**Background**

A research group studies whether gentle movement of the pelvis helps people who sit at a desk all day. For its own experiments it needs a motor-driven stool on a wheeled cart that turns the sitter's seat slowly left and right while they work. It builds five a year.

**Goals**

- Turn a 100 kg sitter ±10° about a vertical axis at 0.5 Hz. The body's yaw inertia is about 2 kg·m², and it resists with up to 15 N·m.
- Hold the pelvis so that it follows the seat. The seat leans forward by 4° to 8°, fixed.
- Stay upright with the sitter's weight 150 mm off the yaw axis in any direction.
- Bear a proof load of 2,000 N on the middle of the seat.
- Never turn past 20° either way, even if the control fails.
- Lock at the home position against 80 N·m for getting on and off.
- Stand still with nobody seated. A stop control lies on the sitter's left, within 500 mm of the yaw axis.
- Give the feet a support that bears 1,000 N, 400 to 500 mm below the seat.

**Constraints**

- It works at the group's desk, 1,255 × 590 mm, with its top at 893 mm. The seat lies 230 to 320 mm below that.
- It stores in a bay 1,300 mm long and 520 mm wide, with its leads plugged in, and weighs at most 50 kg without the footrest.
- Whatever holds up the seat stays at least 25 mm from any fixed edge that it swings toward, also at the end of travel, so that no finger is crushed.
- Supply: 100 V mains, 150 W mean.
- Indoor laboratory use, with the control gear and some loose items carried on board.
- Middle cost: bought parts are welcome, but tooling for five a year is not.
- The maker is a small prototype workshop. It has no welder, and its lathe swings less than 300 mm.

The designer's answer:

## What the seat asks of the drive

At ±10° and 0.5 Hz the seat peaks at 10 × 2π × 0.5 = 31°/s, and at 0.1745 × π² = 1.72 rad/s². The torques are:

- inertia, with 1.5 kg·m² more for seat and rotor: 3.5 × 1.72 = 6.0 N·m
- the body's resistance: 15 N·m
- friction, my estimate: 3 N·m

Added as if they peaked together, they make 24 N·m. The other load cases are a 100 kg sitter 150 mm off the axis (147 N·m of tilt) and the 2,000 N proof load.

## Main choices

| Choice | Taken | Alternative | Why the alternative loses |
|---|---|---|---|
| Turning joint | Crossed roller ring, 90 × 210 × 25 mm | Shaft in two bearings 100 mm apart | It bears the tilt too (147 / 0.1 = 1.5 kN), but needs a deep bored housing. The ring bolts to flat plates. |
| Drive | 50:1 reducer, then a 3:1 belt | The same motor and reducer straight under the seat | 0.32 × 50 × 0.7 = 11 N·m, half of the need |
| Motor's place | 741 mm from the axis, on the sitter's left | About 310 mm, just outside the cushion's sweep | The motor's top is at 578 mm and the shelf's at 464 mm. It would stand up beside the moving cushion, where the sitter's left hand hangs. |
| Frame | 28 mm ribbed pipe and clamp joints | Welded tube | No welder, and a jig for five a year |
| Seat lean | Two fixed 6° wedges | Tilt joint | One lean is asked for, and a joint adds play |

## From motor to pelvis

| Stage | Has | Needs |
|---|---|---|
| 100 W servo, 0.32 N·m, 150:1 at 70% | 33 N·m rated, 60 N·m peak | 24 N·m |
| Speed, 3,000 rpm / 150 | 120°/s, held to 35°/s | 31°/s |
| 12 mm belt, 8 mm pitch, 26 and 78 teeth | 1,000 N | 60 / 0.0993 = 604 N at peak, and 824 N with 220 N on the slack side |
| Reducer shaft | 1,050 N radial | 604 N plus twice the slack side's pull |

The last row limits belt tension: the slack side must stay under 220 N. Two jack screws set it by drawing the motor plate along its slots, 4 mm out. The plate slides 12 mm in to free the belt.

The output pulley sits between the turning disc and the upper ring. A 6 mm pin, 88 mm from the axis, locates all three and can take the peak torque alone: 60 / 0.088 = 680 N, or 24 MPa in shear.

## Carrying the sitter

The weight runs from the seat plate down three 36 mm centre posts to the hub and the bearing's inner ring. The outer ring hangs under the fixed ring, which lies on the 8 mm deck. Tilt adds 2 × 147 / 0.1475 = 2.0 kN at the rollers, against a static rating of 76.8 kN. Bolt circles and stiffness choose this bearing, not load.

The fixed ring is 7075, because the bearing's M8 screws hold in only 8.6 mm of thread.

Two cross rails carry the deck beside the bearing. If half the proof load sat at one rail's mid-span, it would bend with 1,000 × 0.35 / 4 = 88 N·m. Over about 950 mm³ that is 92 MPa, below the yield of 6063-T6.

Three outer posts hold the seat down and square. Each head has a neck that slides in its post until the plate lies on the centre posts, so the two sets need not match in height. An M8 set screw then clamps the neck in a waist. With the sitter 150 mm off centre the plate tips over the centre posts' edge, 42 mm out: 981 × 0.108 = 106 N·m, or about 0.6 kN at the worst neck. If a screw slips, the waist's shoulder catches the seat after 2 mm.

On its castors alone the cart would tip at 212 mm to the rear. The cushion's edge reaches about 200 mm, so a sitter who leans back could go over. Two fixed feet therefore stand behind the sitter, 4 mm off the floor and 230 mm out against the castors' 149, which keeps the cart within its 470 mm. The cart leans 4 / 81 = 0.049 rad, or 2.8°, onto them. That carries a body's middle, some 850 mm up, 42 mm back, and the cart's own 17 mm. It then tips at 188 + 213 × 42 / 100 = 277 mm. With the castors trailing sideways, 175 mm out, it leans further, 4 / 55 = 0.073 rad, which carries the two 62 and 25 mm back. It then tips at 168 + 205 × 42 / 100 = 254 mm, about the least for any way they trail. One foot under the sitter's whole 981 N bends with 981 × 0.036 = 35 N·m, or 87 MPa at its screw hole, below the yield of 6061-T6.

## Holding the pelvis

The cushion is a saddle. Its back and sides rise 24 mm above the hollow, and a 17 mm pommel stands between the thighs, meant to put the turn into the pelvis and not into sliding.

## Ending the travel

A steel lug on the disc passes three inductive switches. The limits trip at 13°, and the controller board passes them by wire to the driver's own inputs. I estimate 0.65 J at 35°/s, rotor included, so 60 N·m stops the seat in 0.65 / 60 = 0.011 rad, or 0.6°.

If the power is off, the lug meets a 15 mm rubber pad at 15°, 186 mm from the axis. The pad can give 7 mm, which is 2.2°.

For getting on and off, an 8 mm plunger enters the disc 140 mm from the axis. Its sensor disables the drive.

## Keeping fingers out

Channel, tray and guard form one long housing. A clear cover, two skirts and foam close off the places where the belt runs onto its pulleys. Bare seat posts would swing to within 32 mm of the guard's notch, which clears a finger but not a whole hand. So a smooth round drum, 250 mm across, encloses them, and the notch follows it 27 mm off. The drum turns in place, and nothing swings toward the edge. Three M3 screws hold it on the seat plate's rim, and three holes let a key through to the posts' set screws.

## Materials and processes for five a year

| Pieces | Material | Process, and what it asks |
|---|---|---|
| Rails, posts, mast | 6063-T6 ribbed pipe | Sawn square; rivet nuts go in the thick ribs |
| Deck, turning disc, stop plate, motor plate, seat plate, back feet | 6061-T6 | Milled; disc and deck are too large for the lathe |
| Fixed ring | 7075-T6 | Milled, for the same reason |
| Hub, pulley, upper ring, seat posts, drum | 6061-T6 | Turned, then drilled; the pulley's teeth are milled, and the drum starts as tube |
| Channel, tray, guard | 5052-H32 sheet | Laser, two bends each |
| Shelf | 6061-T6 sheet, 4 mm | Laser, flat |
| Stop lug | Zinc-plated S235 | Sawn; steel, for the inductive switches |
| Wedges, belt skirts | Acetal | Wedges milled, skirts laser-cut |
| Clear cover, side panels | Acrylic | Laser |
| Seat pan, pad, covers | Plywood, foam, fabric | Routed; the fabric stretched and sewn |
| Sensor bracket, cord hooks | PETG | Printed |

Bearing, motor, reducer, belt, joints, castors and electrics are bought. The footrest is an upturned crate with a 5 mm aluminium top lying on its ribs.

## Power, stopping and cables

A 24 V supply sits in the closed, earthed tray, on a hatch that comes out downward. The stop button works a safety relay, which drops two contactors in the driver's +24 V line. A shunt regulator burns the braking energy. A presence sensor on the mast must see a sitter before the seat runs, and a broken lead also stops it.

No cable crosses the turning joint. One loom with a keyed plug joins housing and control box, and the motor's two cables plug into the driver. With these and the computer's leads to the desk unplugged, the shelf lifts off with everything on it.

## Assembly and service

1. Build the side frames, join them with the cross rails, and fit the castors and the two back feet.
2. Add deck, bearing, stops, hub, disc and output pulley.
3. Wire the open tray and test its earth on the bench. Fit it, then the channel and motor.
4. Lay and tension the belt, then add upper ring and posts.
5. Close the covers, then add shelf and side panels.
6. Lower the finished seat, with its drum, onto its posts, and put in three set screws through the drum's holes. The same three, taken out, release it.

## Check against the brief

| Target | Verdict |
|---|---|
| ±10° at 0.5 Hz, 100 kg | Met: 33 N·m against 24 |
| Lean 4° to 8° | Met: 6° |
| Pelvis follows the seat | To be tested |
| Upright at 150 mm | Met: it tips at 149 + 149 × 42 / 100 = 212 mm to the sitter's front and at 254 mm to the rear, on its back feet, and the end castors stand at least 179 mm out on the right |
| 2,000 N proof | To be tested. With all castors trailing to one side, the worst takes 204 × 0.78 × 0.64 = 102 kg plus about 15 kg of cart, of its 120 |
| Under 20° | Met for a coasting seat: 17.2° with a pad squeezed by 7 mm. To be tested with the motor still driving, but only with stop blocks of quenched and tempered 42CrMo4, as the belt runs 3 mm behind them and leaves no room for thicker ones: at 120°/s the seat brings 3.5 × 2.09² / 2 = 7.7 J, which peaks at 2 × 7.7 / 0.007 = 2.2 kN or more on the pad. That bends the block's 24 × 4 mm back with 2,200 × 0.011 = 24 N·m, or 380 MPa, past the yield of the present 6061-T6 |
| Lock, 80 N·m | Met: 80 / 0.14 = 570 N, 11 MPa in the pin |
| Still when empty | To be tested |
| Stop within 500 mm | Met: about 420 mm |
| Footrest | Height met, 450 mm below the seat; 1,000 N on the bought crate to be tested |
| Seat below desktop | Met: about 280 mm |
| Bay 1,300 × 520 mm | Met: about 1,160 × 470 mm, castors swung out |
| 50 kg | Estimated 42 kg; to be weighed |
| 25 mm finger gap | Met: 27 mm all round the drum |
| 100 V, 150 W mean | To be tested |
| Middle cost | Not costed |
| Gear and loose items on board | Met: the shelf carries the control box and a lidded tub, 200 × 268 mm |

Three weak spots stay open:

- The pulley's rim and the belt's back stay bare on the side away from the motor. A fixed cover has to be added there before release.
- The stop button lies low at the sitter's side, out of view while they work, so sitters must learn where it is. It should move up into their view, still within the 500 mm.
- The aluminium stop blocks would bend if the motor drove the seat into them at full speed. They have to be remade in the steel named above before that test.

design.py (build123d, millimetres) builds the pieces and their assembly, and ends with product, the parts list, where each made piece names the folder of its shop programs. Its other words: bodies: what moves as one, the first standing still; joins: how the copies of a body hold; joints: a tree, each at 0 in the pose drawn; after: joints that move first; holds_by: the pair that keeps a setting, or hand, or load; stops: copies that meet at the end of a range; couples: gears, screws, belts and cables; cables: drawn only; order: each copy with the way it comes from, and how far; show: about six seconds of the product at work; beside: lies by the product; seat: steadied by a rider; carries: the load of its use; yearly: how many are made in a year; spec: the ratings, loads, sizes and flows of such a product; drives: what moves each axis; tools: tool points with their payload; unit: two parts of one bought reducer or screw. Part 1 of 4:

FILE: design.py
"""Seat-yaw exercise stool: a saddle cushion on a belt-driven turntable, on a pipe-frame cart, with its desk and footrest.
The origin lies on the floor under the yaw axis; the sitter faces +x, and the drive housing runs toward +y."""
import collections
import functools
import math

from build123d import *


# Frame of 28 mm ribbed pipe and clamp joints
PIPE_D, PIPE_CORE = 28, 24
PIPE_BORE = 21
RIB_TOP, RIB_ROOT = 10, 9  # four dovetail ribs, which the joints grip
TEE, DECK_TEE, KNOB_TEE, ELBOW_UP, ELBOW_R = 38, 55, 56, 36, 22  # from the gripped pipe's axis to the end of the next pipe
SPIGOT, JAW_L, JOINT_W, JOINT_BOLT, KNOB_AT, PLUG_T = 16, 22, 25, 26, 32, 3
SIDE_X, LOW_Z, MID_Z, TOP_Z = 175, 112, 210, 326
REAR_Y, POST_Y, END_Y, NOSE_Y, ELBOW_Y, BRACE_Y = 745, -205, -252, -281, 262, 665
LEG_TOP, END_RAIL_Y, UPRIGHT_Y = 265, -243, (347, 658)
BEARER_Y, BEARER_SCREW_X = 122, 100  # a cross rail on each side of the bearing
INNER_X, INNER_Y, INNER_FOOT, INNER_RAIL_Z = 140, 300, 84, (98, 195)
PROP_X, PROP_Y = 116, (385, REAR_Y)
CASTOR_D, CASTOR_W, CASTOR_H, CASTOR_TRAIL, CASTOR_HEAD, CASTOR_STEM, CASTOR_STEM_L = 65, 25, 88, 26, 38, 10, 15
PEDAL_PIVOT, PEDAL_REACH, PEDAL_W, PEDAL_SWING, PEDAL_PIN, SHOE_R, SHOE_ANGLE, SHOE_BITE = (-6, -16), 46, 24, 20, 4, 3, 155, 0.3  # the castors' brakes
PAIR_Z, TIE_L, TIE_W, TIE_SCREW_X = 130, 304, 30, 104  # a clamp joins the two posts of each corner at the seat's end, and a flat bar stiffens the rail between the corners
TIE_T = LOW_Z - PIPE_D // 2 - CASTOR_H
POST_FOOT = CASTOR_H + PLUG_T
BACK_FOOT_Y, BACK_FOOT_W, BACK_FOOT_T, BACK_FOOT_OUT, BACK_FOOT_GAP = (-110, 480), 30, 10, 234, 4  # fixed feet behind the sitter, clear of the castors' swing; their rounded toes bear 230 out

# Deck and turntable
DECK_W, DECK_Y, DECK_T, DECK_SCREW_X = 320, (-268, 355), 8, 130
DECK_Z = TOP_Z + PIPE_D // 2 + DECK_T
COVER_Y, COVER_T, EDGE_HOLE_Y, EDGE_HOLE_D, EDGE_HOLE_L = (268, 318), 1, 318, 3, 10
DISC_D, DISC_T, DISC_GAP, DISC_SCREW_R, DISC_PIN_R, MARK_ANGLE, MARK_D = 340, 10, 1, 140, 160, 252, 3
RING_SINK, KEY_HOLE = 6.5, (11, 19)
DISC_Z = DECK_Z + DISC_T + DISC_GAP
DISC_TOP = DISC_Z + DISC_T
POSE = 3
BEARING_D, BEARING_OD, BEARING_B, BEARING_PITCH, ROLLER = 90, 210, 25, 147.5, 10  # bolted crossed roller bearing
BEARING_HOLES, BEARING_PCI, BEARING_PCO, BEARING_SINK = 12, 112, 187, 8.6
FIXED_BORE, WELL_DEPTH = 170, 2
HUB_PILOT, HUB_PILOT_L, HUB_SEAT, HUB_FLANGE, HUB_SPIGOT, HUB_BORE, HUB_SCREW_R = 89.96, 6, 136, 166, 132, 60, 74
HUB_H, HUB_THREAD_L = DISC_TOP - WELL_DEPTH - DECK_Z, 12
PULLEY_H, PULLEY_FLANGE, PULLEY_FLANGE_T, PULLEY_SPIGOT, RING_SPIGOT = 15, 208, 1.5, 164, 160
RING_D, RING_BORE, RING_T, RING_SCREW_R, RING_SCREW_ANGLE, DOWEL_ANGLE = 240, 154, 8, 88, 46, 82
PULLEY_SPIGOT_L, PULLEY_RECESS, RING_SPIGOT_L = 1.8, 3, 2.5
RING_Z = DISC_TOP + PULLEY_H
FIT, WIDE_FIT = 0.04, 0.18  # a spigot is this much under its bore; the second for those over 100 across
OUTER_D, OUTER_H, OUTER_R, OUTER_ANGLE = 30, 72, 105, 109
NECK_D, NECK_H, HEAD_H = 20, 17, 19
NECK_SEAT, NECK_PLAY, NECK_BORE_L, WAIST_D, WAIST_L, OUTER_THREAD_L = 30, 0.4, 33, 18, 12, 20  # a neck slides in its post until the seat lies on the centre posts
CLAMP_DOWN, CLAMP_SCREW_L = 10, 8  # a set screw in the post's side then clamps it, in a waist that keeps it from lifting out
INNER_D, INNER_R, INNER_ANGLE = 36, 48, 67
INNER_SINK = 13  # a long screw runs down through each centre post
PLATE_Z = RING_Z + RING_T + OUTER_H + NECK_H + HEAD_H
INNER_L = PLATE_Z - DECK_Z - HUB_H
PLATE_D, PLATE_T, PLATE_BORE = 240, 8, 50
DRUM_D, DRUM_BORE, DRUM_SCREW_Z, DRUM_KEY_HOLE = 250, 242, 3.5, 10  # it encloses the posts, and hangs on the seat plate's rim

# Cushion
SEAT_Z, SEAT_LEAN = 524, 6  # the pan's underside on the axis, and its forward lean; two wedges fix the lean
SEAT_BACK, SEAT_FRONT, SEAT_W, SEAT_R = -197, 140, 384, 105
CLOTH, SEAM_Z, BAND_SEAM_X, TURN_UNDER = 1, 80, 76, 20
LAP = 10  # at each seam one panel runs on under the next, and the stitches go through both
PAN_T, PAN_LOW_R, PAN_NUTS = 18, 8, 120  # plywood pan with threaded inserts
RIM_H, HOLLOW_H, HOLLOW_FROM, POMMEL_H, POMMEL_W, POMMEL_X = 33, 24, (35, 145), 17, 40, (-8, 85)
FLARE, FLARE_H, TUCK, BAND_RINGS = 6, 20, 18, 13  # at the pan, the back stands out and the front is tucked in
SEAT_POINTS = 128
SEAT_RINGS = [(0, 1, 0), (3, 1, 0.3), (9, 1, 0.58), (18, 1, 0.8), (30, 1, 0.94), (44, 1, 1), *[(44, k / 8, 1) for k in (7, 6, 5, 4, 3, 2, 1.5, 1)]]  # inset, scale, share of the height
WEDGE_L, WEDGE_W, PAN_NUTS_X, PAN_PINS_X, PIN_HOLE = 170, 20, (-78, 62), (-45, 30), 6.2

# Belt drive, 8 mm round-tooth pitch (HTD 8M), 3 to 1
# The gap under the upper ring takes a belt 12 wide. In polyurethane with steel cords it bears 1000 N, and the drive's peak is 600 N.
PITCH, BELT_W, BELT_TEETH, BIG_TEETH, SMALL_TEETH = 8, 12, 238, 78, 26
BELT_BACK, BELT_PLD, BELT_TOOTH = 1.55, 0.69, [(0.95, 3.15), (1.75, 2.6), (2.35, 1.55), (2.9, 0)]
GROOVE_R, GROOVE_DEPTH, GROOVE_FLANK, TIP_R = 2.7, 3.5, 20, 0.8
BIG_R, SMALL_R = BIG_TEETH * PITCH / (2 * math.pi), SMALL_TEETH * PITCH / (2 * math.pi)
SPAN = (BELT_TEETH - (BIG_TEETH + SMALL_TEETH) / 2) * PITCH / 4
SPAN += math.sqrt(SPAN ** 2 - (BIG_R - SMALL_R) ** 2 / 2)  # from the yaw axis to the motor's
BELT_SLANT = math.asin((BIG_R - SMALL_R) / SPAN)
DRIVE_ANGLE = 87
MOTOR_X, MOTOR_Y = SPAN * math.cos(math.radians(DRIVE_ANGLE)), SPAN * math.sin(math.radians(DRIVE_ANGLE))
BELT_Z = DISC_TOP + (PULLEY_H + PULLEY_FLANGE_T) / 2
REDUCTION, GEAR_D, GEAR_L, GEAR_NECK_L, GEAR_PILOT, GEAR_PCD, SHAFT_D, SHAFT_L, KEY_W, KEY_L = 50, 70, 95, 66, 52, 62, 16, 35, 5, 20
MOTOR_W, MOTOR_L, MOTOR_CAP, MOTOR_FLANGE_T, MOTOR_BOLTS, MOTOR_CORNER, MOTOR_PILOT, MOTOR_SHAFT = 86, 64, 15, 8, 69.6, 24, 73, 11
MOTOR_PLATE_Z, MOTOR_PLATE_T, MOTOR_PLATE_W, MOTOR_PLATE_L, MOTOR_FOOT = 396, 8, 240, 86, (105, (-27, 15))
SLACKEN, TIGHTEN_BY = 12, 4  # the motor slides this far in, to free the belt, and out, to tighten it
GEAR_Z = MOTOR_PLATE_Z + MOTOR_PLATE_T
SKIRT_R, SKIRT_T, SKIRT_H, SKIRT_RUN, SKIRT_STEP = 110, 10, 28, (63, 385), (138, 13)  # a wall outside each run of the belt keeps fingers from the nips
SKIRT_TOP_SCREWS, SKIRT_FOOT_SCREWS, SKIRT_THREAD_L, NIP_COVER_T, NIP_GAP = (150, 340), (170, 220), 14, 3, 2
FOAM_T, BAFFLE_Y, BAFFLE_GAP = 20, 362, 2

# Stops, switches and lock
STOP_ANGLE, LIMIT_ANGLE, STOP_R = 15, 13, 186  # the lug is right over a limit switch as it meets the pad, and holds it tripped while the pad gives
BLOCK_L, BLOCK_W, BLOCK_H, BLOCK_T, BLOCK_SCREWS = 24, 40, 25, 4, (12, 32)  # an angle, whose foot lies under the lug's path and whose back stays clear of the belt
PAD_T, PAD_H = 15, 20  # a pad gives 4 mm when the seat coasts into it with its sitter, and can give 7
LUG_R, LUG_W, LUG_T, LUG_SCREW_R, LUG_PIN_R = (118, 220), 14, 8, (137, 151), (125, 163)
SWITCH_R, SWITCH_L, SWITCH_W, SWITCH_H, SWITCH_SCREW_R, SWITCH_SCREWS = 206, 30, 18, 8, 230, 10
LOCK_R, LOCK_ANGLE, LOCK_THREAD, LOCK_THREAD_L, LOCK_PIN, LOCK_TRAVEL, LOCK_NUT_H = 140, 30, 16, 26, 8, 8, 8
LOCK_SLOT = (10.1, 8.1)  # long on the radius, so that the pin goes in wherever the fits leave the disc
LOCK_CABLE_AT = (70, 257)
SWITCH_LEAD, LOCK_CABLE_D = 2, 10  # the lug's edge trips a switch this many degrees before its middle is over it
STOP_PLATE_Y, STOP_PLATE_T, STOP_PLATE_GAP, STOP_PLATE_SCREWS = (120, 245), 10, 3, ((149, 136), (137, 205))

# Drive housing
HOUSING_W, HOUSING_Y, PILLAR_D, PILLAR_L = 262, (357, 790), 16, 80
TOMMY_D = 5  # a bar through this hole tightens a pillar
CHANNEL_T, CHANNEL_LEG, CHANNEL_Y, TONGUE_W, TONGUE_Y, TONGUE_SCREWS = 3, 82, (362, 785), 244, 268, (90, (285, 338))
CHANNEL_TOP = DECK_Z + CHANNEL_T
TRAY_T, VENT_W, VENT_L, VENT_STEP, VENTS = 2, 4, 44, 12, 7
TRAY_TOP = DECK_Z - PILLAR_L
GUARD_T, GUARD_W, GUARD_LEG, GUARD_Y, GUARD_GAP, GUARD_FOOT = 2, 250, 48, (96, 785), 27, (113, (310, 670))
WINDOW_Y = 690  # from here on the guard's legs are short, and a spanner reaches the motor plate
GUARD_TOP = CHANNEL_TOP + PILLAR_L + GUARD_T
PANEL_T, PANEL_NOSE_Y, PANEL_Z, PANEL_ARM_Z, PANEL_SCREW_Y, PANEL_SCREW_Z, STRIP_H = 4, 100, (264, 433), 376, (402, 720), 300, 16
MOTOR_NOTCH = MOTOR_W + 6
DUCT_AT, DUCT_D = (98, 622), 20  # the 24 V leads rise here from the tray
GLAND_AT, GLAND_D, GLAND_HOLE, LOOM_D = (86, 368), 20, 20.2, 10  # they leave with the sensors' leads as one loom, through the tray's rear wall
CLIP_X, CLIP_Y, CLIP_SCREW = 55, (400, 540), 12
SUPPLY_Y, SUPPLY_SIZE, SUPPLY_HOLES = 545, (215, 115, 30), (150, 50)
HATCH_SIZE, HATCH_OPENING, HATCH_SCREWS = (164, 264), (124, 224), (144, 160)  # the supply comes out downward on a hatch
SUPPLY_Z, CLINCH_HOLE = TRAY_TOP - TRAY_T, 5.4  # self-clinching nuts M4
INLET_AT, INLET_CUT, INLET_SCREWS, EARTH_AT = (-55, 308), (47.5, 27.5), 40, (-85, 690)  # IEC C14
HOOK_X, HOOK_T, HOOK_Z, HOOK_TIP_Y, HOOK_TIP_R, HOOK_GAP_AT, HOOK_WEB_X, HOOK_SCREW_X = 128, 10, (182, 252), 515, 12, (455, 212), 10, (35, 80)
LABEL_X, LABEL_H, LABEL_T = (-133, 20), 96, 1

# Shelf and what stands on it
SHELF_W, SHELF_Y, SHELF_T, SHELF_Z, SHELF_R = 384, (205, 737), 4, 464, 20
BOX_AT, BOX_SIZE, BOX_WALL, BOX_BODY_H, LID_SCREWS, BOX_SCREWS = (98, 540), (160, 230, 136), 3, 122, (132, 202), ((-55, 0), (55, 70))
RAIL_L, RAIL_SCREWS = 134, 120  # 35 mm DIN rail
STOP_BUTTON_AT, RESET_AT, LOOM_AT, LID_DUCT_AT = (27, 54), (-24, 40), (-38, 96), (-48, 76)
SOCKET_AT, SOCKET_L = (44, 46), 28  # the housing's loom plugs in here, so that the shelf lifts off with all that is on it
BOARD_AT, BOARD_SIZE, BOARD_HOLES, STANDOFF_H = (14, 84), (80, 46, 1.6), (72, 38), 6
BOARD_PLUGS = {"limit right": (-23, 17), "home": (-11.5, 17), "limit left": (0, 17), "lock": (11.5, 17), "presence": (23, 17),
               "supply": (-26, -17), "relay": (-16, -17), "driver": (-2.5, -17), "computer": (13, -17)}
COMPUTER_AT, COMPUTER_TURN, COMPUTER_SIZE = (116, 544), 30, (96, 66, 24)
MAST_AT, MAST_TURN, MAST_L, DRIVER_Z, DRIVER_SIZE, DRIVER_LUG = (106, 719), -125, 380, 718, (24, 40, 126), 7
FOOT_X, FOOT_W, FOOT_H, FOOT_BORE, FOOT_SCREWS = (-18, 58), 40, 25, 28.3, (47, 20)  # the mast's socket
FOOT_TURN = MAST_TURN + 45  # its set screw stands between two of the mast's ribs, and keeps the mast from turning
SENSOR_SIZE, SENSOR_AT = (14, 24, 26), (12, 21, 88)
SENSOR_AIM, SENSOR_SCREWS, SENSOR_GRIP, BRACKET_T = 23, 14, 4, 3  # a bracket behind the driver turns the sensor toward the sitter's middle
TUB_AT, TUB_FOOT, TUB_MOUTH, TUB_RIM, TUB_H = (-88, 546), (146, 210), (178, 246), (200, 268), 118

# Desk and footrest
DESK_AT, DESK_TURN, DESK_SIZE, DESK_T, LEAF_D, LEAF_Y, LEAF_LEAN = (229, -757), -3.2, (590, 1255, 893), 16, 375, 400, 4.5
DESK_LEG_X, DESK_LEG_Y, DESK_SLEEVE_Z, DESK_BAR_Z = (42, 452), (-3, 1218), 498, (136, 407)
CRATE_AT, CRATE_SIZE, FOOTREST_SIZE = (464, 92), (330, 515, 160), (338, 523, 5)
CRATE_WALL, CRATE_RIB_H, CRATE_RIB_STEP, FOOTREST_STUDS = 3, 12, 40, (240, 400)  # four studs hold the top on the crate's ribbed base

UP, DOWN, LEFT, RIGHT, AHEAD, BACK = (0, 0, 1), (0, 0, -1), (0, 1, 0), (0, -1, 0), (1, 0, 0), (-1, 0, 0)
LOW, HIGH = (Align.CENTER, Align.CENTER, Align.MIN), (Align.CENTER, Align.CENTER, Align.MAX)
SIDES = (-1, 1)
THREAD_PITCH = {3: 0.5, 4: 0.7, 5: 0.8, 6: 1, 8: 1.25, 10: 1.5}
CLEARANCE = {3: 3.4, 4: 4.5, 5: 5.5, 6: 6.6, 8: 9}
TAP_DRILL = {3: 2.5, 4: 3.3, 5: 4.2, 6: 5, 8: 6.8, 10: 8.5}
RIVET_NUT, RIVET_NECK = {4: (6, 9.5), 5: (7, 10.5)}, 5  # hole and length once set, and where the thread begins
SINK = 2.24  # head of an ISO 10642 screw, in thread diameters
BREAK = 0.5  # lead-in chamfer


def polar(r, angle):
    return r * math.cos(math.radians(angle)), r * math.sin(math.radians(angle))


def circle_of(r, count, start=0):
    return [polar(r, start + 360 * k / count) for k in range(count)]


def corners(across, along):
    return [(i * across / 2, j * along / 2) for i in SIDES for j in SIDES]


def both_sides(x, ys):
    return [(s * x, y) for s in SIDES for y in ys]


def at(x, y, z, up=UP, along=None):
    """A place whose z points up, and whose x points along."""
    return Location(Plane(origin=(x, y, z), x_dir=along or (LEFT if abs(up[0]) > 0.9 else AHEAD), z_dir=up))


def on(z, points):
    return [(x, y, z) for x, y in points]


def turned_by(angle, x, y):
    return polar(math.hypot(x, y), angle + math.degrees(math.atan2(y, x)))


def countersunk(d):
    CounterSinkHole(CLEARANCE[d] / 2, SINK * d / 2, counter_sink_angle=90)


def blind_thread(d, depth):
    """A tapped hole below the current places, drilled three pitches deeper."""
    Cylinder(d / 2, depth, align=HIGH, mode=Mode.SUBTRACT)
    Cylinder(TAP_DRILL[d] / 2, depth + 3 * THREAD_PITCH[d], align=HIGH, mode=Mode.SUBTRACT)


def turned(points):
    """The half section (r, z) of a round piece."""
    with BuildSketch(Plane.XZ) as section:
        Polygon(*points, align=None)
    return section.sketch


# Hole patterns that two or more pieces share
RING_TO_DECK = circle_of(DISC_SCREW_R, 6)
DISC_PINS, MARK_AT = circle_of(DISC_PIN_R, 6, 30), polar(DISC_D / 2 + 1.1, MARK_ANGLE)  # the mark is a line across both rims, which shows the home position
OUTER_RACE = circle_of(BEARING_PCO / 2, BEARING_HOLES, 15)
INNER_RACE = circle_of(BEARING_PCI / 2, BEARING_HOLES, INNER_ANGLE + 15)
DISC_TO_HUB = circle_of(HUB_SCREW_R, 6, INNER_ANGLE)
RING_TO_DISC = circle_of(RING_SCREW_R, 5, RING_SCREW_ANGLE)
OUTER_POSTS, INNER_POSTS = circle_of(OUTER_R, 3, OUTER_ANGLE), circle_of(INNER_R, 3, INNER_ANGLE)
DOWEL_AT, LOCK_AT = polar(RING_SCREW_R, DOWEL_ANGLE), polar(LOCK_R, LOCK_ANGLE)
LUG_TO_DISC, LUG_PINS = ([polar(r, DRIVE_ANGLE) for r in row] for row in (LUG_SCREW_R, LUG_PIN_R))
END_SCREWS = [(x, END_RAIL_Y) for x in (-DECK_SCREW_X, 0, DECK_SCREW_X)]
BEARER_SCREWS = corners(2 * BEARER_SCREW_X, 2 * BEARER_Y)
INNER_TOPS = both_sides(INNER_X, [INNER_Y])
STOP_PLATE_TO_DECK = [(s * x, y) for s in SIDES for x, y in STOP_PLATE_SCREWS]
BLOCK_OFFSET = LUG_W / 2 + PAD_T + BLOCK_T
BLOCK_HOLES = [(s * BLOCK_SCREWS[0] / 2, BLOCK_SCREWS[1]) for s in SIDES]
BLOCK_TO_PLATE = [turned_by(DRIVE_ANGLE + s * STOP_ANGLE, STOP_R + x, s * (BLOCK_OFFSET - y)) for s in SIDES for x, y in BLOCK_HOLES]
SWITCH_ANGLES = [DRIVE_ANGLE + k * (LIMIT_ANGLE + SWITCH_LEAD) for k in (-1, 0, 1)]
SWITCH_TO_PLATE = [turned_by(a, SWITCH_SCREW_R, s * SWITCH_SCREWS / 2) for a in SWITCH_ANGLES for s in SIDES]
CHANNEL_TO_DECK, TRAY_PILLARS, GUARD_PILLARS = both_sides(*TONGUE_SCREWS), both_sides(PROP_X, PROP_Y), both_sides(*GUARD_FOOT)
GUARD_ON_DECK = [(x, y) for x, y in GUARD_PILLARS if y < DECK_Y[1]]
MOTOR_PILLARS = both_sides(MOTOR_FOOT[0], [round(MOTOR_Y) + y for y in MOTOR_FOOT[1]])
JACK_SCREWS = [(s * MOTOR_FOOT[0], round(MOTOR_Y) + MOTOR_PLATE_L / 2, MOTOR_PLATE_T / 2) for s in SIDES]  # they bear on the rear bolts, and draw the motor plate back
RUN_ANGLES = {s: DRIVE_ANGLE - s * math.degrees(BELT_SLANT) for s in SIDES}
SKIRT_TO_DECK, COVER_TO_SKIRTS = ([turned_by(RUN_ANGLES[s], x, s * SKIRT_R) for s in SIDES for x in row] for row in (SKIRT_FOOT_SCREWS, SKIRT_TOP_SCREWS))
HATCH_TO_TRAY = [(x, SUPPLY_Y + y) for x, y in corners(*HATCH_SCREWS)]
FOOT_HOLES = [(FOOT_SCREWS[0], s * FOOT_SCREWS[1] / 2) for s in SIDES]
FOOT_TO_SHELF = [(MAST_AT[0] + x, MAST_AT[1] + y) for x, y in (turned_by(FOOT_TURN, *hole) for hole in FOOT_HOLES)]
CLIP_SCREWS = [(CLIP_X + CLIP_SCREW, y) for y in CLIP_Y]
SUPPLY_TO_TRAY = [(x, SUPPLY_Y + y) for y, x in corners(*SUPPLY_HOLES)]
UPRIGHTS = both_sides(SIDE_X, UPRIGHT_Y)
RAIL_TO_SHELF = [(BOX_AT[0], BOX_AT[1] + s * RAIL_SCREWS / 2) for s in SIDES]
BOX_TO_SHELF = [(BOX_AT[0] + x, BOX_AT[1] + y) for x, y in BOX_SCREWS]
BOARD_TO_LID = [(BOARD_AT[0] + x, BOARD_AT[1] + y) for x, y in corners(*BOARD_HOLES)]
LEAN = Pos(0, 0, SEAT_Z - PLATE_Z) * Rot(0, SEAT_LEAN, 0)  # the pan, seen from the seat plate's underside
PAN_WAY = (math.sin(math.radians(SEAT_LEAN)), 0, math.cos(math.radians(SEAT_LEAN)))
PAN_INSERTS, PAN_PINS = ([(x, s * PAN_NUTS / 2) for x in row for s in SIDES] for row in (PAN_NUTS_X, PAN_PINS_X))
PAN_SCREWS, PLATE_PINS = ([((x - (SEAT_Z - PLATE_Z) * PAN_WAY[0]) / PAN_WAY[2], y) for x, y in row] for row in (PAN_INSERTS, PAN_PINS))  # the same, on the seat plate's underside
PAN_SCREW_SUNK = 0.8
DRUM_SCREWS = [Rot(0, 0, OUTER_ANGLE + 60 + 120 * k) * at(0, 0, DRUM_SCREW_Z, AHEAD) for k in range(3)]  # from the yaw axis outward, midway between the posts
POST_CLAMP, FOOT_CLAMP = at(OUTER_D / 2, 0, OUTER_H - CLAMP_DOWN, AHEAD), at(0, FOOT_W / 2, FOOT_H / 2, LEFT)
SENSOR_SEAT = Pos(SENSOR_AT) * Rot(0, 0, SENSOR_AIM)
SENSOR_HOLES = [at(0, SENSOR_SIZE[1] / 2, s * SENSOR_SCREWS / 2, BACK) for s in SIDES]


# ---------------------------------------------------------------- frame pipes, along z from 0
@functools.cache
def pipe_outline():
    with BuildSketch() as outline:
        with PolarLocations(0, 4):
            root, top = math.sqrt(PIPE_CORE ** 2 - RIB_ROOT ** 2) / 2 - 0.1, PIPE_D / 2
            Polygon((root, -RIB_ROOT / 2), (top - 1, -RIB_TOP / 2), (top, -RIB_TOP / 2), (top, RIB_TOP / 2), (top - 1, RIB_TOP / 2), (root, RIB_ROOT / 2), align=None)
        Circle(PIPE_D / 2, mode=Mode.INTERSECT)
        Circle(PIPE_CORE / 2)
    return outline.sketch


def make_pipe(length, nuts=(), thread=5):
    """nuts: where the +x rib takes a blind rivet nut, along the pipe."""
    with BuildPart() as pipe:
        extrude(pipe_outline(), amount=length)
        Cylinder(PIPE_BORE / 2, length, align=LOW, mode=Mode.SUBTRACT)
        for z in nuts:
            with Locations(at(PIPE_D / 2, 0, z, AHEAD)):
                CounterSinkHole(RIVET_NUT[thread][0] / 2, RIVET_NUT[thread][0] / 2 + BREAK, PIPE_D / 4, counter_sink_angle=90)
    return pipe.part


CROSS_L, INNER_CROSS_L, END_RAIL_L = 2 * (SIDE_X - TEE), 2 * (INNER_X - TEE), 2 * (SIDE_X - DECK_TEE)
MAST_FOOT = SHELF_Z + PLUG_T
DRIVER_SCREW_Z = (DRIVER_Z + DRIVER_LUG, DRIVER_Z + DRIVER_SIZE[2] - DRIVER_LUG)
PIPES = {  # length, rivet nuts, their thread
    "Long rail": (REAR_Y - POST_Y - 2 * TEE,),
    "Back rail": (REAR_Y - POST_Y - 2 * TEE, [y - POST_Y - TEE for y in BACK_FOOT_Y], 5),
    "Top rail": (ELBOW_Y - ELBOW_R - NOSE_Y,),
    "Rear leg": (LEG_TOP - POST_FOOT,),
    "End post": (TOP_Z - TEE - POST_FOOT,),
    "Elbow post": (TOP_Z - ELBOW_UP - MID_Z - TEE,),
    "Inner post": (DECK_Z - DECK_T - PLUG_T - INNER_FOOT,),
    "Tray prop": (TRAY_TOP - TRAY_T - PLUG_T - LOW_Z - TEE,),
    "Upright": (SHELF_Z - SHELF_T - PLUG_T - MID_Z - KNOB_TEE,),
    "Cross rail": (CROSS_L,),
    "Castor rail": (CROSS_L, [CROSS_L / 2 + s * TIE_SCREW_X for s in SIDES], 5),
    "Bearer rail": (CROSS_L, [CROSS_L / 2 + s * BEARER_SCREW_X for s in SIDES], 5),
    "End rail": (END_RAIL_L, [END_RAIL_L / 2], 5),
    "Inner rail": (INNER_CROSS_L,),
    "Hook rail": (INNER_CROSS_L, [INNER_CROSS_L / 2 + s * x for s in SIDES for x in HOOK_SCREW_X], 5),
    "Mast": (MAST_L, [z - MAST_FOOT for z in DRIVER_SCREW_Z], 4),
}


def make_long_rail():
    return make_pipe(*PIPES["Long rail"])


def make_back_rail():
    return make_pipe(*PIPES["Back rail"])


def make_top_rail():
    return make_pipe(*PIPES["Top rail"])


def make_rear_leg():
    return make_pipe(*PIPES["Rear leg"])


def make_end_post():
    return make_pipe(*PIPES["End post"])


def make_elbow_post():
    return make_pipe(*PIPES["Elbow post"])


def make_inner_post():
    return make_pipe(*PIPES["Inner post"])


def make_tray_prop():
    return make_pipe(*PIPES["Tray prop"])


def make_upright():
    return make_pipe(*PIPES["Upright"])


def make_cross_rail():
    return make_pipe(*PIPES["Cross rail"])


def make_castor_rail():
    return make_pipe(*PIPES["Castor rail"])


def make_bearer_rail():
    return make_pipe(*PIPES["Bearer rail"])


def make_end_rail():
    return make_pipe(*PIPES["End rail"])


def make_inner_rail():
    return make_pipe(*PIPES["Inner rail"])


def make_hook_rail():
    return make_pipe(*PIPES["Hook rail"])


def make_mast():
    return make_pipe(*PIPES["Mast"])


def make_tie_bar():
    with BuildPart() as bar:
        Box(TIE_L, TIE_W, TIE_T, align=LOW)
        with GridLocations(2 * TIE_SCREW_X, 0, 2, 1):
            Hole(CLEARANCE[5] / 2)
    return bar.part


def make_back_foot():
    """x = 0 lies on the back rails, and z = 0 on the floor."""
    out, t, low, top = SIDE_X + PIPE_D / 2 - BACK_FOOT_OUT, BACK_FOOT_T, BACK_FOOT_GAP, MID_Z + 12
    with BuildPart() as foot:
        with BuildSketch(Plane.XZ) as side:
            Polygon((0, low), (0, top), (-t, top), (-t, low + t), (out, low + t), (out, low), align=None)
            fillet(side.vertices().filter_by(lambda v: v.X < -1), 4)
        extrude(amount=BACK_FOOT_W / 2, both=True)
        with Locations(*[at(0, 0, z, BACK) for z in (LOW_Z, MID_Z)]):
            Hole(CLEARANCE[5] / 2)
    return foot.part


# ---------------------------------------------------------------- deck and turntable, each standing on z = 0
def make_deck():
    with BuildPart() as deck:
        with BuildSketch():
            with Locations((0, sum(DECK_Y) / 2)):
                RectangleRounded(DECK_W, DECK_Y[1] - DECK_Y[0], 2)
            Circle((BEARING_OD + WIDE_FIT) / 2, mode=Mode.SUBTRACT)  # centres the bearing
        extrude(amount=DECK_T)
        chamfer(deck.edges().filter_by(lambda e: e.length > 3 * BEARING_OD).sort_by(Axis.Z)[-1], BREAK)
        with Locations(*END_SCREWS):
            Hole(CLEARANCE[5] / 2)
        with Locations(*on(DECK_T, BEARER_SCREWS)):
            countersunk(5)
        with Locations(*on(DECK_T, INNER_TOPS)):
            countersunk(6)
        with Locations(*RING_TO_DECK, *CHANNEL_TO_DECK, *GUARD_ON_DECK):
            Hole(6 / 2)
        with Locations(*STOP_PLATE_TO_DECK):
            Hole(5 / 2)
        with Locations(LOCK_AT):
            Hole(LOCK_THREAD / 2)
        with Locations(*SKIRT_TO_DECK):
            Hole(CLEARANCE[4] / 2)
        with Locations(LOCK_CABLE_AT):
            Hole(LOCK_CABLE_D / 2)
        with Locations(at(-DECK_W / 2, EDGE_HOLE_Y, DECK_T / 2, BACK)):
            Hole(EDGE_HOLE_D / 2, EDGE_HOLE_L)
    return deck.part


def make_screw_cover():
    """It lies on the deck beside the channel's tongue, over the screw of the back inner post."""
    with BuildPart() as cover:
        with BuildSketch():
            with Locations((-DECK_W / 2, COVER_Y[0])):
                RectangleRounded((DECK_W - TONGUE_W) / 2 - BREAK, COVER_Y[1] - COVER_Y[0], 1, align=Align.MIN)
        extrude(amount=COVER_T)
    return cover.part


def make_fixed_ring():
    with BuildPart() as ring:
        Cylinder(DISC_D / 2, DISC_T, align=LOW)
        Hole(FIXED_BORE / 2)
        with Locations(*OUTER_RACE):
            Hole(8 / 2)
        with Locations(*on(DISC_T, RING_TO_DECK)):
            CounterBoreHole(CLEARANCE[6] / 2, 11 / 2, RING_SINK)
        with Locations(LOCK_AT):
            Hole((LOCK_THREAD + 0.5) / 2)
        with Locations(MARK_AT):
            Hole(MARK_D / 2)
    return ring.part


def make_hub():
    flange, c = DISC_Z - DECK_Z, BREAK
    pilot, spigot, bore = HUB_PILOT / 2, (HUB_SPIGOT - WIDE_FIT) / 2, HUB_BORE / 2
    with BuildPart() as hub:
        revolve(turned([(bore, -HUB_PILOT_L), (pilot - c, -HUB_PILOT_L), (pilot, c - HUB_PILOT_L), (pilot, 0), (HUB_SEAT / 2, 0), (HUB_SEAT / 2, 1), (HUB_FLANGE / 2, 1),
                        (HUB_FLANGE / 2, flange), (spigot, flange), (spigot, HUB_H - c), (spigot - c, HUB_H), (bore, HUB_H)]), Axis.Z)
        with Locations(*on(HUB_H, INNER_RACE)):
            CounterBoreHole(CLEARANCE[8] / 2, 14 / 2, BEARING_SINK)
        with Locations(*DISC_TO_HUB):
            Hole(5 / 2)
        with Locations(*on(HUB_H, INNER_POSTS)):
            blind_thread(8, HUB_THREAD_L)
    return hub.part


def lock_slot():
    with BuildSketch() as slot:
        with Locations(LOCK_AT):
            SlotOverall(*LOCK_SLOT, rotation=LOCK_ANGLE)
    return slot.sketch


def make_turning_disc():
    with BuildPart() as disc:
        Cylinder(DISC_D / 2, DISC_T, align=LOW)
        with Locations((0, 0, DISC_T)):
            CounterBoreHole(HUB_SPIGOT / 2, PULLEY_SPIGOT / 2, WELL_DEPTH)
        chamfer(disc.edges().filter_by(GeomType.CIRCLE).group_by(Axis.Z)[-1].sort_by(SortBy.RADIUS)[0], BREAK)
        with Locations(*on(DISC_T - WELL_DEPTH, DISC_TO_HUB)):
            countersunk(5)
        with Locations(*on(DISC_T, RING_TO_DECK)):  # a key reaches the fixed ring's screws through these
            CounterSinkHole(KEY_HOLE[0] / 2, KEY_HOLE[1] / 2, counter_sink_angle=90)
        with Locations(*DISC_PINS):
            Hole(4 / 2)
        with Locations(*RING_TO_DISC, DOWEL_AT, *LUG_PINS):
            Hole(6 / 2)
        with Locations(*LUG_TO_DISC):
            Hole(5 / 2)
        extrude(lock_slot(), amount=DISC_T, mode=Mode.SUBTRACT)
        with Locations(MARK_AT):
            Hole(MARK_D / 2)
    return disc.part


def groove_centres(teeth):
    """For the groove of an 8M pulley that lies on +x: the centres of its bottom and of its left tip, and the normal of the flank between them."""
    rim = teeth * PITCH / (2 * math.pi) - BELT_PLD
    along, normal = Vector(polar(1, GROOVE_FLANK)), Vector(polar(1, GROOVE_FLANK + 90))
    bottom = Vector(rim - GROOVE_DEPTH + GROOVE_R, 0)
    across = bottom.dot(normal) + GROOVE_R + TIP_R
    return bottom, normal * across + along * math.sqrt((rim - TIP_R) ** 2 - across ** 2), normal


def toothed_wheel(teeth, z):
    bottom, tip, normal = groove_centres(teeth)
    left = [bottom + normal * GROOVE_R, tip - normal * TIP_R, tip + tip.normalized() * TIP_R]  # foot, top of the flank, rim
    right = [Vector(p.X, -p.Y) for p in left]
    with BuildLine() as pitch:
        RadiusArc(right[2], right[1], -TIP_R)
        Line(right[1], right[0])
        RadiusArc(right[0], left[0], GROOVE_R)
        Line(left[0], left[1])
        RadiusArc(left[1], left[2], -TIP_R)
        RadiusArc(left[2], right[2].rotate(Axis.Z, 360 / teeth), -left[2].length)
    with BuildSketch(Plane.XY.offset(z)) as wheel:
        make_face([edge.rotate(Axis.Z, 360 * k / teeth) for k in range(teeth) for edge in pitch.edges()])
    return wheel.sketch


def make_output_pulley():
    spigot, bore, c = (PULLEY_SPIGOT - WIDE_FIT) / 2, RING_BORE / 2, BREAK
    with BuildPart() as pulley:
        extrude(toothed_wheel(BIG_TEETH, PULLEY_FLANGE_T), amount=PULLEY_H - PULLEY_FLANGE_T)
        revolve(turned([(0, -PULLEY_SPIGOT_L), (spigot - c, -PULLEY_SPIGOT_L), (spigot, c - PULLEY_SPIGOT_L), (spigot, 0), (PULLEY_FLANGE / 2, 0),
                        (PULLEY_FLANGE / 2, PULLEY_FLANGE_T), (0, PULLEY_FLANGE_T)]), Axis.Z)
        revolve(turned([(0, -WELL_DEPTH), (bore, -WELL_DEPTH), (bore, PULLEY_H - PULLEY_RECESS), (RING_SPIGOT / 2, PULLEY_H - PULLEY_RECESS), (RING_SPIGOT / 2, PULLEY_H - c),
                        (RING_SPIGOT / 2 + c, PULLEY_H), (0, PULLEY_H)]), Axis.Z, mode=Mode.SUBTRACT)
        with Locations(*RING_TO_DISC):
            Hole(CLEARANCE[6] / 2)
        with Locations(DOWEL_AT):
            Hole(6 / 2)
    return pulley.part


def make_upper_ring():
    spigot, bore, rim, c = (RING_SPIGOT - WIDE_FIT) / 2, RING_BORE / 2, RING_D / 2, BREAK
    with BuildPart() as ring:
        revolve(turned([(bore, -RING_SPIGOT_L), (spigot - c, -RING_SPIGOT_L), (spigot, c - RING_SPIGOT_L), (spigot, 0), (rim, 0), (rim, RING_T - c), (rim - c, RING_T),
                        (bore + c, RING_T), (bore, RING_T - c)]), Axis.Z)
        with Locations(*on(RING_T, RING_TO_DISC)):
            countersunk(6)
        with Locations(*[at(x, y, 0, DOWN) for x, y in OUTER_POSTS]):
            countersunk(8)
        with Locations(DOWEL_AT):
            Hole(6 / 2)
    return ring.part


def rod(d, length):
    return turned([(0, 0), (d / 2 - BREAK, 0), (d / 2, BREAK), (d / 2, length - BREAK), (d / 2 - BREAK, length), (0, length)])


def make_tapped_rod(d, length, thread, depth):
    with BuildPart() as post:
        revolve(rod(d, length), Axis.Z)
        with Locations((0, 0, length), at(0, 0, 0, DOWN)):
            blind_thread(thread, depth)
    return post.part


RODS = {  # diameter, length, thread, its depth
    "Pillar": (PILLAR_D, PILLAR_L, 6, 16),
    "Motor pillar": (PILLAR_D, MOTOR_PLATE_Z - CHANNEL_TOP, 6, 16),
}


def make_centre_post():
    with BuildPart() as post:
        revolve(rod(INNER_D, INNER_L), Axis.Z)
        with Locations((0, 0, INNER_L)):
            CounterBoreHole(CLEARANCE[8] / 2, 14 / 2, INNER_SINK)
    return post.part


def make_pillar():
    with BuildPart() as pillar:
        add(make_tapped_rod(*RODS["Pillar"]))
        with Locations(at(0, 0, PILLAR_L / 2, AHEAD)):
            Hole(TOMMY_D / 2)
    return pillar.part


def make_motor_pillar():
    return make_tapped_rod(*RODS["Motor pillar"])


def make_seat_post():
    with BuildPart() as post:
        revolve(rod(OUTER_D, OUTER_H), Axis.Z)
        with Locations((0, 0, OUTER_H)):
            CounterSinkHole(NECK_D / 2, NECK_D / 2 + BREAK, NECK_BORE_L, counter_sink_angle=90)
        with Locations(at(0, 0, 0, DOWN)):
            blind_thread(8, OUTER_THREAD_L)
        with Locations(POST_CLAMP):
            Hole(8 / 2, OUTER_D / 2)
    return post.part


def make_post_head():
    """z = 0 is the top of its post."""
    neck, rim, top, c = (NECK_D - NECK_PLAY) / 2, OUTER_D / 2, NECK_H + HEAD_H, BREAK
    low, high = (s * WAIST_L / 2 - CLAMP_DOWN for s in SIDES)
    with BuildPart() as head:
        revolve(turned([(0, -NECK_SEAT), (neck - c, -NECK_SEAT), (neck, c - NECK_SEAT), (neck, low), (WAIST_D / 2, low), (WAIST_D / 2, high), (neck, high),
                        (neck, NECK_H), (rim - c, NECK_H), (rim, NECK_H + c), (rim, top - c), (rim - c, top), (0, top)]), Axis.Z)
        with Locations((0, 0, top)):
            blind_thread(8, OUTER_THREAD_L)
    return head.part


def pan_screw_places():
    """The heads of the screws that run square to the pan, seen from the seat plate's underside."""
    return [at(x, y, 0, tuple(-v for v in PAN_WAY), LEFT) * Pos(0, 0, -PAN_SCREW_SUNK) for x, y in PAN_SCREWS]


def pan_pin_places():
    """The pins that locate wedges and pan, likewise."""
    return [at(x, y, 0, PAN_WAY, LEFT) for x, y in PLATE_PINS]


def make_seat_plate():
    with BuildPart() as plate:
        Cylinder(PLATE_D / 2, PLATE_T, align=LOW)
        Hole(PLATE_BORE / 2)
        with Locations(*[hole * Pos(0, 0, PLATE_D / 2) for hole in DRUM_SCREWS]):
            blind_thread(3, 6)
        with Locations(*on(PLATE_T, OUTER_POSTS)):
            countersunk(8)
        with Locations(*pan_pin_places()):
            Hole(6 / 2)
        with Locations(*pan_screw_places()):
            Hole(CLEARANCE[6] / 2, 2 * PLATE_T)
            with Locations((0, 0, 2)):
                Cone(0, SINK * 6 / 2 + 2, SINK * 6 / 2 + 2, align=HIGH, mode=Mode.SUBTRACT)
    return plate.part


def make_seat_drum():
    """z = 0 is the seat plate's underside."""
    rim, bore, seat, low, c = DRUM_D / 2, DRUM_BORE / 2, (PLATE_D + WIDE_FIT) / 2, RING_Z + RING_T - PLATE_Z, BREAK
    with BuildPart() as drum:
        revolve(turned([(bore, low), (rim - c, low), (rim, low + c), (rim, PLATE_T), (seat, PLATE_T), (seat, 0), (bore, 0)]), Axis.Z)
        with Locations(*[hole * Pos(0, 0, rim) for hole in DRUM_SCREWS]):
            CounterSinkHole(CLEARANCE[3] / 2, SINK * 3 / 2, 2 * (rim - bore), counter_sink_angle=90)
        with Locations(*[Rot(0, 0, OUTER_ANGLE + 120 * k) * at(rim, 0, -NECK_H - HEAD_H - CLAMP_DOWN, AHEAD) for k in range(3)]):  # a key reaches the posts' set screws
            Hole(DRUM_KEY_HOLE / 2, 2 * (rim - bore))
    return drum.part


SLOPE = math.tan(math.radians(SEAT_LEAN))
WEDGE_HOLES, WEDGE_PINS = ([x + PLATE_T * SLOPE for x, y in row if y > 0] for row in (PAN_SCREWS, PLATE_PINS))
WEDGE_ENDS = [round(sum(WEDGE_HOLES) / 2) + s * WEDGE_L / 2 for s in SIDES]
WEDGE_SECTION = [*[(x, 0) for x in WEDGE_ENDS], *[(x, SEAT_Z - PLATE_Z - PLATE_T - x * SLOPE) for x in WEDGE_ENDS[::-1]]]


def make_seat_wedge():
    with BuildPart() as wedge:
        with BuildSketch(Plane.XZ):
            Polygon(*WEDGE_SECTION, align=None)
        extrude(amount=WEDGE_W / 2, both=True)
        with Locations(*[at(x, 0, 0, PAN_WAY, LEFT) for x in WEDGE_HOLES]):
            Hole(CLEARANCE[6] / 2)
        with Locations(*[at(x, 0, 0, PAN_WAY, LEFT) for x in WEDGE_PINS]):
            Hole(PIN_HOLE / 2)
    return wedge.part


# ---------------------------------------------------------------- cushion; z = 0 is the pan's underside
def seat_outline(back, front, grow=0.0, z=0.0):
    with BuildSketch(Plane.XY.offset(z)) as outline:
        with Locations(((back + front) / 2, 0)):
            RectangleRounded(front - back + 2 * grow, SEAT_W + 2 * grow, SEAT_R + grow)
    return outline.sketch


def pan_outline(grow=0.0, z=0.0):
    return seat_outline(SEAT_BACK - FLARE, SEAT_FRONT - TUCK, grow, z)


@functools.cache
def seam_points():
    """Points round the seam, each with its outward direction."""
    wire = seat_outline(SEAT_BACK, SEAT_FRONT).wire()
    return [(wire @ (k / SEAT_POINTS), (wire % (k / SEAT_POINTS)).cross(Vector(UP))) for k in range(SEAT_POINTS)]


def under_cover(rings, below, lift=None):
    """A loft through rings of points on the cover's outside, the given depth under them, less the lift at each point. Its two ends stay flat."""
    sections = []
    for i, ring in enumerate(rings):
        up = [b - a for a, b in zip(rings[max(i - 1, 0)], rings[min(i + 1, len(rings) - 1)])]
        normals = [(ring[(k + 1) % SEAT_POINTS] - ring[k - 1]).cross(up[k]).normalized() for k in range(SEAT_POINTS)]
        if i in (0, len(rings) - 1):
            normals = [Vector(UP) if n.Z > 0.9 else out / n.dot(out) if rings[i][0].Z < SEAM_Z else out for n, (_, out) in zip(normals, seam_points())]
        points = [p - n * (below - (lift(p) if lift else 0)) for p, n in zip(ring, normals)]
        sections.append(Wire([Edge.make_spline(points, periodic=True, parameters=list(range(SEAT_POINTS + 1)))]))
    return Solid.make_loft(sections)


@functools.cache
def seat_skirt(below, lift=None):
    """The cushion from the pan up to the seam."""
    rings = []
    for k in range(BAND_RINGS):
        share = k / (BAND_RINGS - 1)
        rise = share * (SEAM_Z - PAN_T)
        back, front = FLARE * max(1 - rise / FLARE_H, 0) ** 2, TUCK * (1 - share) ** 3
        rings.append([p + Vector(-back - (front - back) * ease(p.X, SEAT_BACK + SEAT_R, SEAT_FRONT - SEAT_R), 0, PAN_T + rise) for p, _ in seam_points()])
    return under_cover(rings, below, lift)


def ease(value, start, end):
    t = min(max((value - start) / (end - start), 0), 1)
    return t * t * (3 - 2 * t)


def seat_height(x, y):
    """The top above the seam, before its edge is rounded: a rim at the back and sides, a hollow, a pommel."""
    hollow = ease(x - SEAT_BACK, *HOLLOW_FROM) * ease(SEAT_W / 2 - abs(y), *HOLLOW_FROM)
    return RIM_H - HOLLOW_H * hollow + POMMEL_H * math.exp(-(y / POMMEL_W) ** 2) * ease(x, *POMMEL_X)


@functools.cache
def seat_dome(below):
    """The cushion from the seam to the middle of the hollow."""
    middle, rings = Vector((SEAT_BACK + SEAT_FRONT) / 2, 0, 0), []
    for inset, shrink, rise in SEAT_RINGS:
        plan = [middle + (point - out * inset - middle) * shrink for point, out in seam_points()]
        rings.append([p + Vector(0, 0, SEAM_Z + rise * seat_height(p.X, p.Y)) for p in plan])
    return under_cover(rings, below)


def pan_body(grow):
    with BuildPart() as pan:
        extrude(pan_outline(grow, -grow), amount=PAN_T + grow)
        fillet(pan.edges().group_by(Axis.Z)[0], PAN_LOW_R + grow)
    return pan.part


NUT_BORE, PAN_VENT_D, PAN_VENTS = 9, 10, [(x, y) for x in (-130, -30) for y in (-30, 30)]


def make_seat_pan():
    """It stands back from the pan cover, so that the bands' lower edges go in between."""
    with BuildPart() as pan:
        extrude(pan_outline(-2 * CLOTH), amount=PAN_T)
        fillet(pan.edges().group_by(Axis.Z)[0], PAN_LOW_R)
        with Locations(*PAN_INSERTS):
            Hole(NUT_BORE / 2)
        with Locations(*PAN_PINS):
            Hole(PIN_HOLE / 2)
        with Locations(*PAN_VENTS):
            Hole(PAN_VENT_D / 2)
    return pan.part


def make_foam_pad():
    skirt, dome = seat_skirt(CLOTH).faces().sort_by(Axis.Z), seat_dome(CLOTH).faces().sort_by(Axis.Z)
    with BuildPart() as pad:
        add(Solid(Shell([*skirt[:-1], *dome[1:]])))
    return pad.part


def rim_of(outer, inner):
    return Face(outer.outer_wire(), [inner.outer_wire()])


def allowance(outer, inner):
    """The faces of the strip by which a panel runs on below its seam."""
    return Solid.extrude(rim_of(outer, inner), Vector(DOWN) * LAP).faces().sort_by(Axis.Z)[:-1]


def make_top_cover():  # the four cloth panels have the shape that they take on the pad
    outer, inner = (seat_dome(below).faces().sort_by(Axis.Z) for below in (0, CLOTH))
    with BuildPart() as cover:
        add(Solid(Shell([*allowance(outer[0], inner[0]), *outer[1:], *inner[1:]])))
    return cover.part


def on_allowance(p):
    """1 where a band lies on the top cover's allowance, and 0 further down."""
    return ease(p.Z, SEAM_Z - 3 * LAP, SEAM_Z - LAP - CLOTH)


def back_band_lift(p):
    """Its ends dip into the foam, under the front band."""
    return CLOTH * (on_allowance(p) - (1 - on_allowance(p)) * ease(p.X, BAND_SEAM_X - 3 * LAP, BAND_SEAM_X - LAP / 2))


def front_band_lift(p):
    """Its upper corners lie on two layers."""
    return CLOTH * on_allowance(p) * (2 - ease(p.X, BAND_SEAM_X + 1.5 * LAP, BAND_SEAM_X + 4 * LAP))


def make_band(x0, x1, lift):
    """The side band between two upright seams."""
    outer, inner = (seat_skirt(below, lift).faces().sort_by(Axis.Z) for below in (0, CLOTH))
    with BuildPart() as band:
        add(Solid(Shell([*allowance(outer[0], inner[0]), outer[1], inner[1], rim_of(outer[-1], inner[-1])])))
        with Locations(((x0 + x1) / 2, 0)):
            Box(x1 - x0, 2 * SEAT_W, 2 * SEAM_Z, align=LOW, mode=Mode.INTERSECT)
    return band.part


def make_back_band():
    return make_band(2 * SEAT_BACK, BAND_SEAM_X + LAP, back_band_lift)


def make_front_band():
    return make_band(BAND_SEAM_X, 2 * SEAT_FRONT, front_band_lift)


def make_pan_cover():
    with BuildPart() as cover:
        add(pan_body(CLOTH))
        add(pan_body(0), mode=Mode.SUBTRACT)
        extrude(pan_outline(-TURN_UNDER), amount=-CLOTH, mode=Mode.SUBTRACT)
    return cover.part


# ---------------------------------------------------------------- stops
def make_stop_plate():
    with BuildPart() as plate:
        with BuildSketch() as outline:
            with Locations((0, sum(STOP_PLATE_Y) / 2)):
                Rectangle(DECK_W, STOP_PLATE_Y[1] - STOP_PLATE_Y[0])
            Circle(DISC_D / 2 + STOP_PLATE_GAP, mode=Mode.SUBTRACT)
            fillet(outline.vertices(), 2)
        extrude(amount=STOP_PLATE_T)
        with Locations(*STOP_PLATE_TO_DECK):
            Hole(CLEARANCE[5] / 2)
        with Locations(*SKIRT_TO_DECK):
            Hole(CLEARANCE[4] / 2)
        with Locations(*BLOCK_TO_PLATE):
            Hole(5 / 2)
        with Locations(*SWITCH_TO_PLATE):
            Hole(3 / 2)
    return plate.part


def make_stop_lug():
    with BuildPart() as lug:
        with Locations((sum(LUG_R) / 2, 0)):
            Box(LUG_R[1] - LUG_R[0], LUG_W, LUG_T, align=LOW)
        with Locations(*[(r, 0) for r in LUG_SCREW_R]):
            Hole(CLEARANCE[5] / 2)
        with Locations(*[(r, 0) for r in LUG_PIN_R]):
            Hole(6 / 2)
    return lug.part


def make_stop_block():
    with BuildPart() as block:
        with BuildSketch(Plane.YZ):
            Rectangle(BLOCK_W, BLOCK_T, align=Align.MIN)
            Rectangle(BLOCK_T, BLOCK_H, align=Align.MIN)
        extrude(amount=BLOCK_L / 2, both=True)
        with Locations(*BLOCK_HOLES):
            Hole(CLEARANCE[5] / 2)
    return block.part


def make_stop_pad():
    with BuildPart() as pad:
        with BuildSketch():
            RectangleRounded(BLOCK_L, PAD_H, 1)
        extrude(amount=PAD_T)
    return pad.part


# ---------------------------------------------------------------- drive housing, in the cart's x and y
def bent_u(width, legs, t, plane):
    """The section of a sheet with two bends of radius t. Its outer face lies at 0, and the legs reach up (+) or down (-)."""
    way, high = math.copysign(1, legs[0]), max(map(abs, legs))
    with BuildSketch(plane) as section:
        with Locations((0, way * high)):
            RectangleRounded(width, 2 * high, 2 * t)
            RectangleRounded(width - 2 * t, 2 * (high - t), t, mode=Mode.SUBTRACT)
        for side, leg in zip(SIDES, legs):
            with Locations((side * width / 2, leg + way * high)):
                Rectangle(width, 2 * high, mode=Mode.SUBTRACT)
    return section.sketch


def make_drive_channel():
    """z = 0 is its top."""
    with BuildPart() as channel:
        extrude(bent_u(HOUSING_W, (-CHANNEL_LEG, -CHANNEL_LEG), CHANNEL_T, Plane.XZ.offset(-CHANNEL_Y[1])), amount=CHANNEL_Y[1] - CHANNEL_Y[0])
        with Locations((0, (TONGUE_Y + CHANNEL_Y[0]) / 2)):
            Box(TONGUE_W, CHANNEL_Y[0] - TONGUE_Y, CHANNEL_T, align=HIGH)
        with Locations(*CHANNEL_TO_DECK, *TRAY_PILLARS, *GUARD_PILLARS, *MOTOR_PILLARS):
            Hole(CLEARANCE[6] / 2, CHANNEL_T)
        with Locations(DUCT_AT):
            Hole(DUCT_D / 2, CHANNEL_T)
        with Locations(*CLIP_SCREWS):
            Hole(CLINCH_HOLE / 2, CHANNEL_T)
        with Locations(*[at(0, y, PANEL_SCREW_Z - CHANNEL_TOP, AHEAD) for y in PANEL_SCREW_Y]):
            Hole(CLINCH_HOLE / 2)
    return channel.part


TRAY_WALLS = (DECK_Z - 1 - TRAY_TOP + TRAY_T, GUARD_TOP - TRAY_TOP + TRAY_T)
VENT_Z = INLET_AT[1] - TRAY_TOP + TRAY_T
VENT_X = [VENT_STEP * k for k in range(VENTS)]

def make_supply_tray():
    """z = 0 is its underside."""
    middle = sum(HOUSING_Y) / 2
    with BuildPart() as tray:
        extrude(bent_u(HOUSING_Y[1] - HOUSING_Y[0], TRAY_WALLS, TRAY_T, Plane((0, middle, 0), x_dir=LEFT, z_dir=AHEAD)), amount=HOUSING_W / 2, both=True)
        with Locations(*TRAY_PILLARS):
            Hole(CLEARANCE[6] / 2)
        with Locations(EARTH_AT):
            Hole(CLEARANCE[4] / 2)
        with Locations(*HATCH_TO_TRAY):
            Hole(CLINCH_HOLE / 2)
        with BuildSketch():
            with Locations((0, SUPPLY_Y)):
                RectangleRounded(*HATCH_OPENING, 3)
        extrude(amount=TRAY_T, mode=Mode.SUBTRACT)
        with BuildSketch(Plane.XZ.offset(-middle)):
            with Locations(*[(x, VENT_Z) for x in VENT_X]):
                SlotOverall(VENT_L, VENT_W, rotation=90)
        extrude(amount=middle, both=True, mode=Mode.SUBTRACT)
        with BuildSketch(Plane.XZ.offset(-HOUSING_Y[1])):
            with Locations((INLET_AT[0], VENT_Z)):
                RectangleRounded(*INLET_CUT, 2)
                with GridLocations(0, INLET_SCREWS, 1, 2):
                    Circle(CLEARANCE[3] / 2)
            with Locations(*[(x, MOTOR_PLATE_Z + z - SUPPLY_Z) for x, _, z in JACK_SCREWS]):  # a key reaches the jack screws
                Circle(6 / 2)
            with Locations((GLAND_AT[0], GLAND_AT[1] - SUPPLY_Z)):
                Circle(GLAND_HOLE / 2)
        extrude(amount=TRAY_T, mode=Mode.SUBTRACT)
    return tray.part


def make_supply_hatch():
    with BuildPart() as hatch:
        with BuildSketch():
            with Locations((0, SUPPLY_Y)):
                RectangleRounded(*HATCH_SIZE, 6)
        extrude(amount=TRAY_T)
        with Locations(*SUPPLY_TO_TRAY, *HATCH_TO_TRAY):
            Hole(CLEARANCE[4] / 2)
    return hatch.part


def motor_notch():
    with BuildSketch() as notch:
        with Locations((round(MOTOR_X), round(MOTOR_Y) + MOTOR_NOTCH / 2)):
            RectangleRounded(MOTOR_NOTCH, 2 * (MOTOR_NOTCH + TIGHTEN_BY), 6)
    return notch.sketch


def seat_notch():
    """It follows the drum round the seat posts, so that the gap stays the same as the seat turns."""
    with BuildSketch() as notch:
        Circle(DRUM_D / 2 + GUARD_GAP)
    return notch.sketch


def make_belt_guard():
    """z = 0 is its top."""
    with BuildPart() as guard:
        extrude(bent_u(GUARD_W, (-GUARD_LEG, -GUARD_LEG), GUARD_T, Plane.XZ.offset(-GUARD_Y[1])), amount=GUARD_Y[1] - GUARD_Y[0])
        extrude(seat_notch(), amount=-GUARD_T, mode=Mode.SUBTRACT)
        extrude(motor_notch(), amount=-GUARD_T, mode=Mode.SUBTRACT)
        with BuildSketch(Plane.YZ):
            with Locations((WINDOW_Y, -STRIP_H)):
                RectangleRounded(2 * MOTOR_NOTCH, 2 * GUARD_LEG, 4, align=(Align.MIN, Align.MAX))
        extrude(amount=GUARD_W, both=True, mode=Mode.SUBTRACT)
        with Locations(*GUARD_PILLARS):
            Hole(CLEARANCE[6] / 2, GUARD_T)
    return guard.part


def make_nip_skirt():
    """Drawn flat: its x runs along the belt, its y is the height above the stop plate. The nose reaches over the turning disc."""
    (nose, end), (step, rise) = SKIRT_RUN, SKIRT_STEP
    with BuildPart() as skirt:
        with BuildSketch() as outline:
            Polygon((nose, rise), (step, rise), (step, 0), (end, 0), (end, SKIRT_H), (nose, SKIRT_H), align=None)
            fillet(outline.vertices(), 1.5)
        extrude(amount=SKIRT_T)
        with Locations(*[at(x, SKIRT_H, SKIRT_T / 2, LEFT) for x in SKIRT_TOP_SCREWS], *[at(x, 0, SKIRT_T / 2, RIGHT) for x in SKIRT_FOOT_SCREWS]):
            blind_thread(4, SKIRT_THREAD_L)
    return skirt.part


def make_nip_cover():
    """Clear, so that the belt can be seen through the guard's notch."""
    right, left = ([turned_by(RUN_ANGLES[s], x, s * (SKIRT_R + SKIRT_T / 2)) for x in SKIRT_RUN] for s in SIDES)
    with BuildPart() as cover:
        with BuildSketch() as outline:
            Polygon(*right, *left[::-1], align=None)
            Circle(RING_D / 2 + NIP_GAP, mode=Mode.SUBTRACT)
            fillet(outline.vertices(), 2)
        extrude(amount=NIP_COVER_T)
        with Locations(*COVER_TO_SKIRTS):
            Hole(CLEARANCE[4] / 2)
    return cover.part


SKIRT_Z = DECK_Z + STOP_PLATE_T
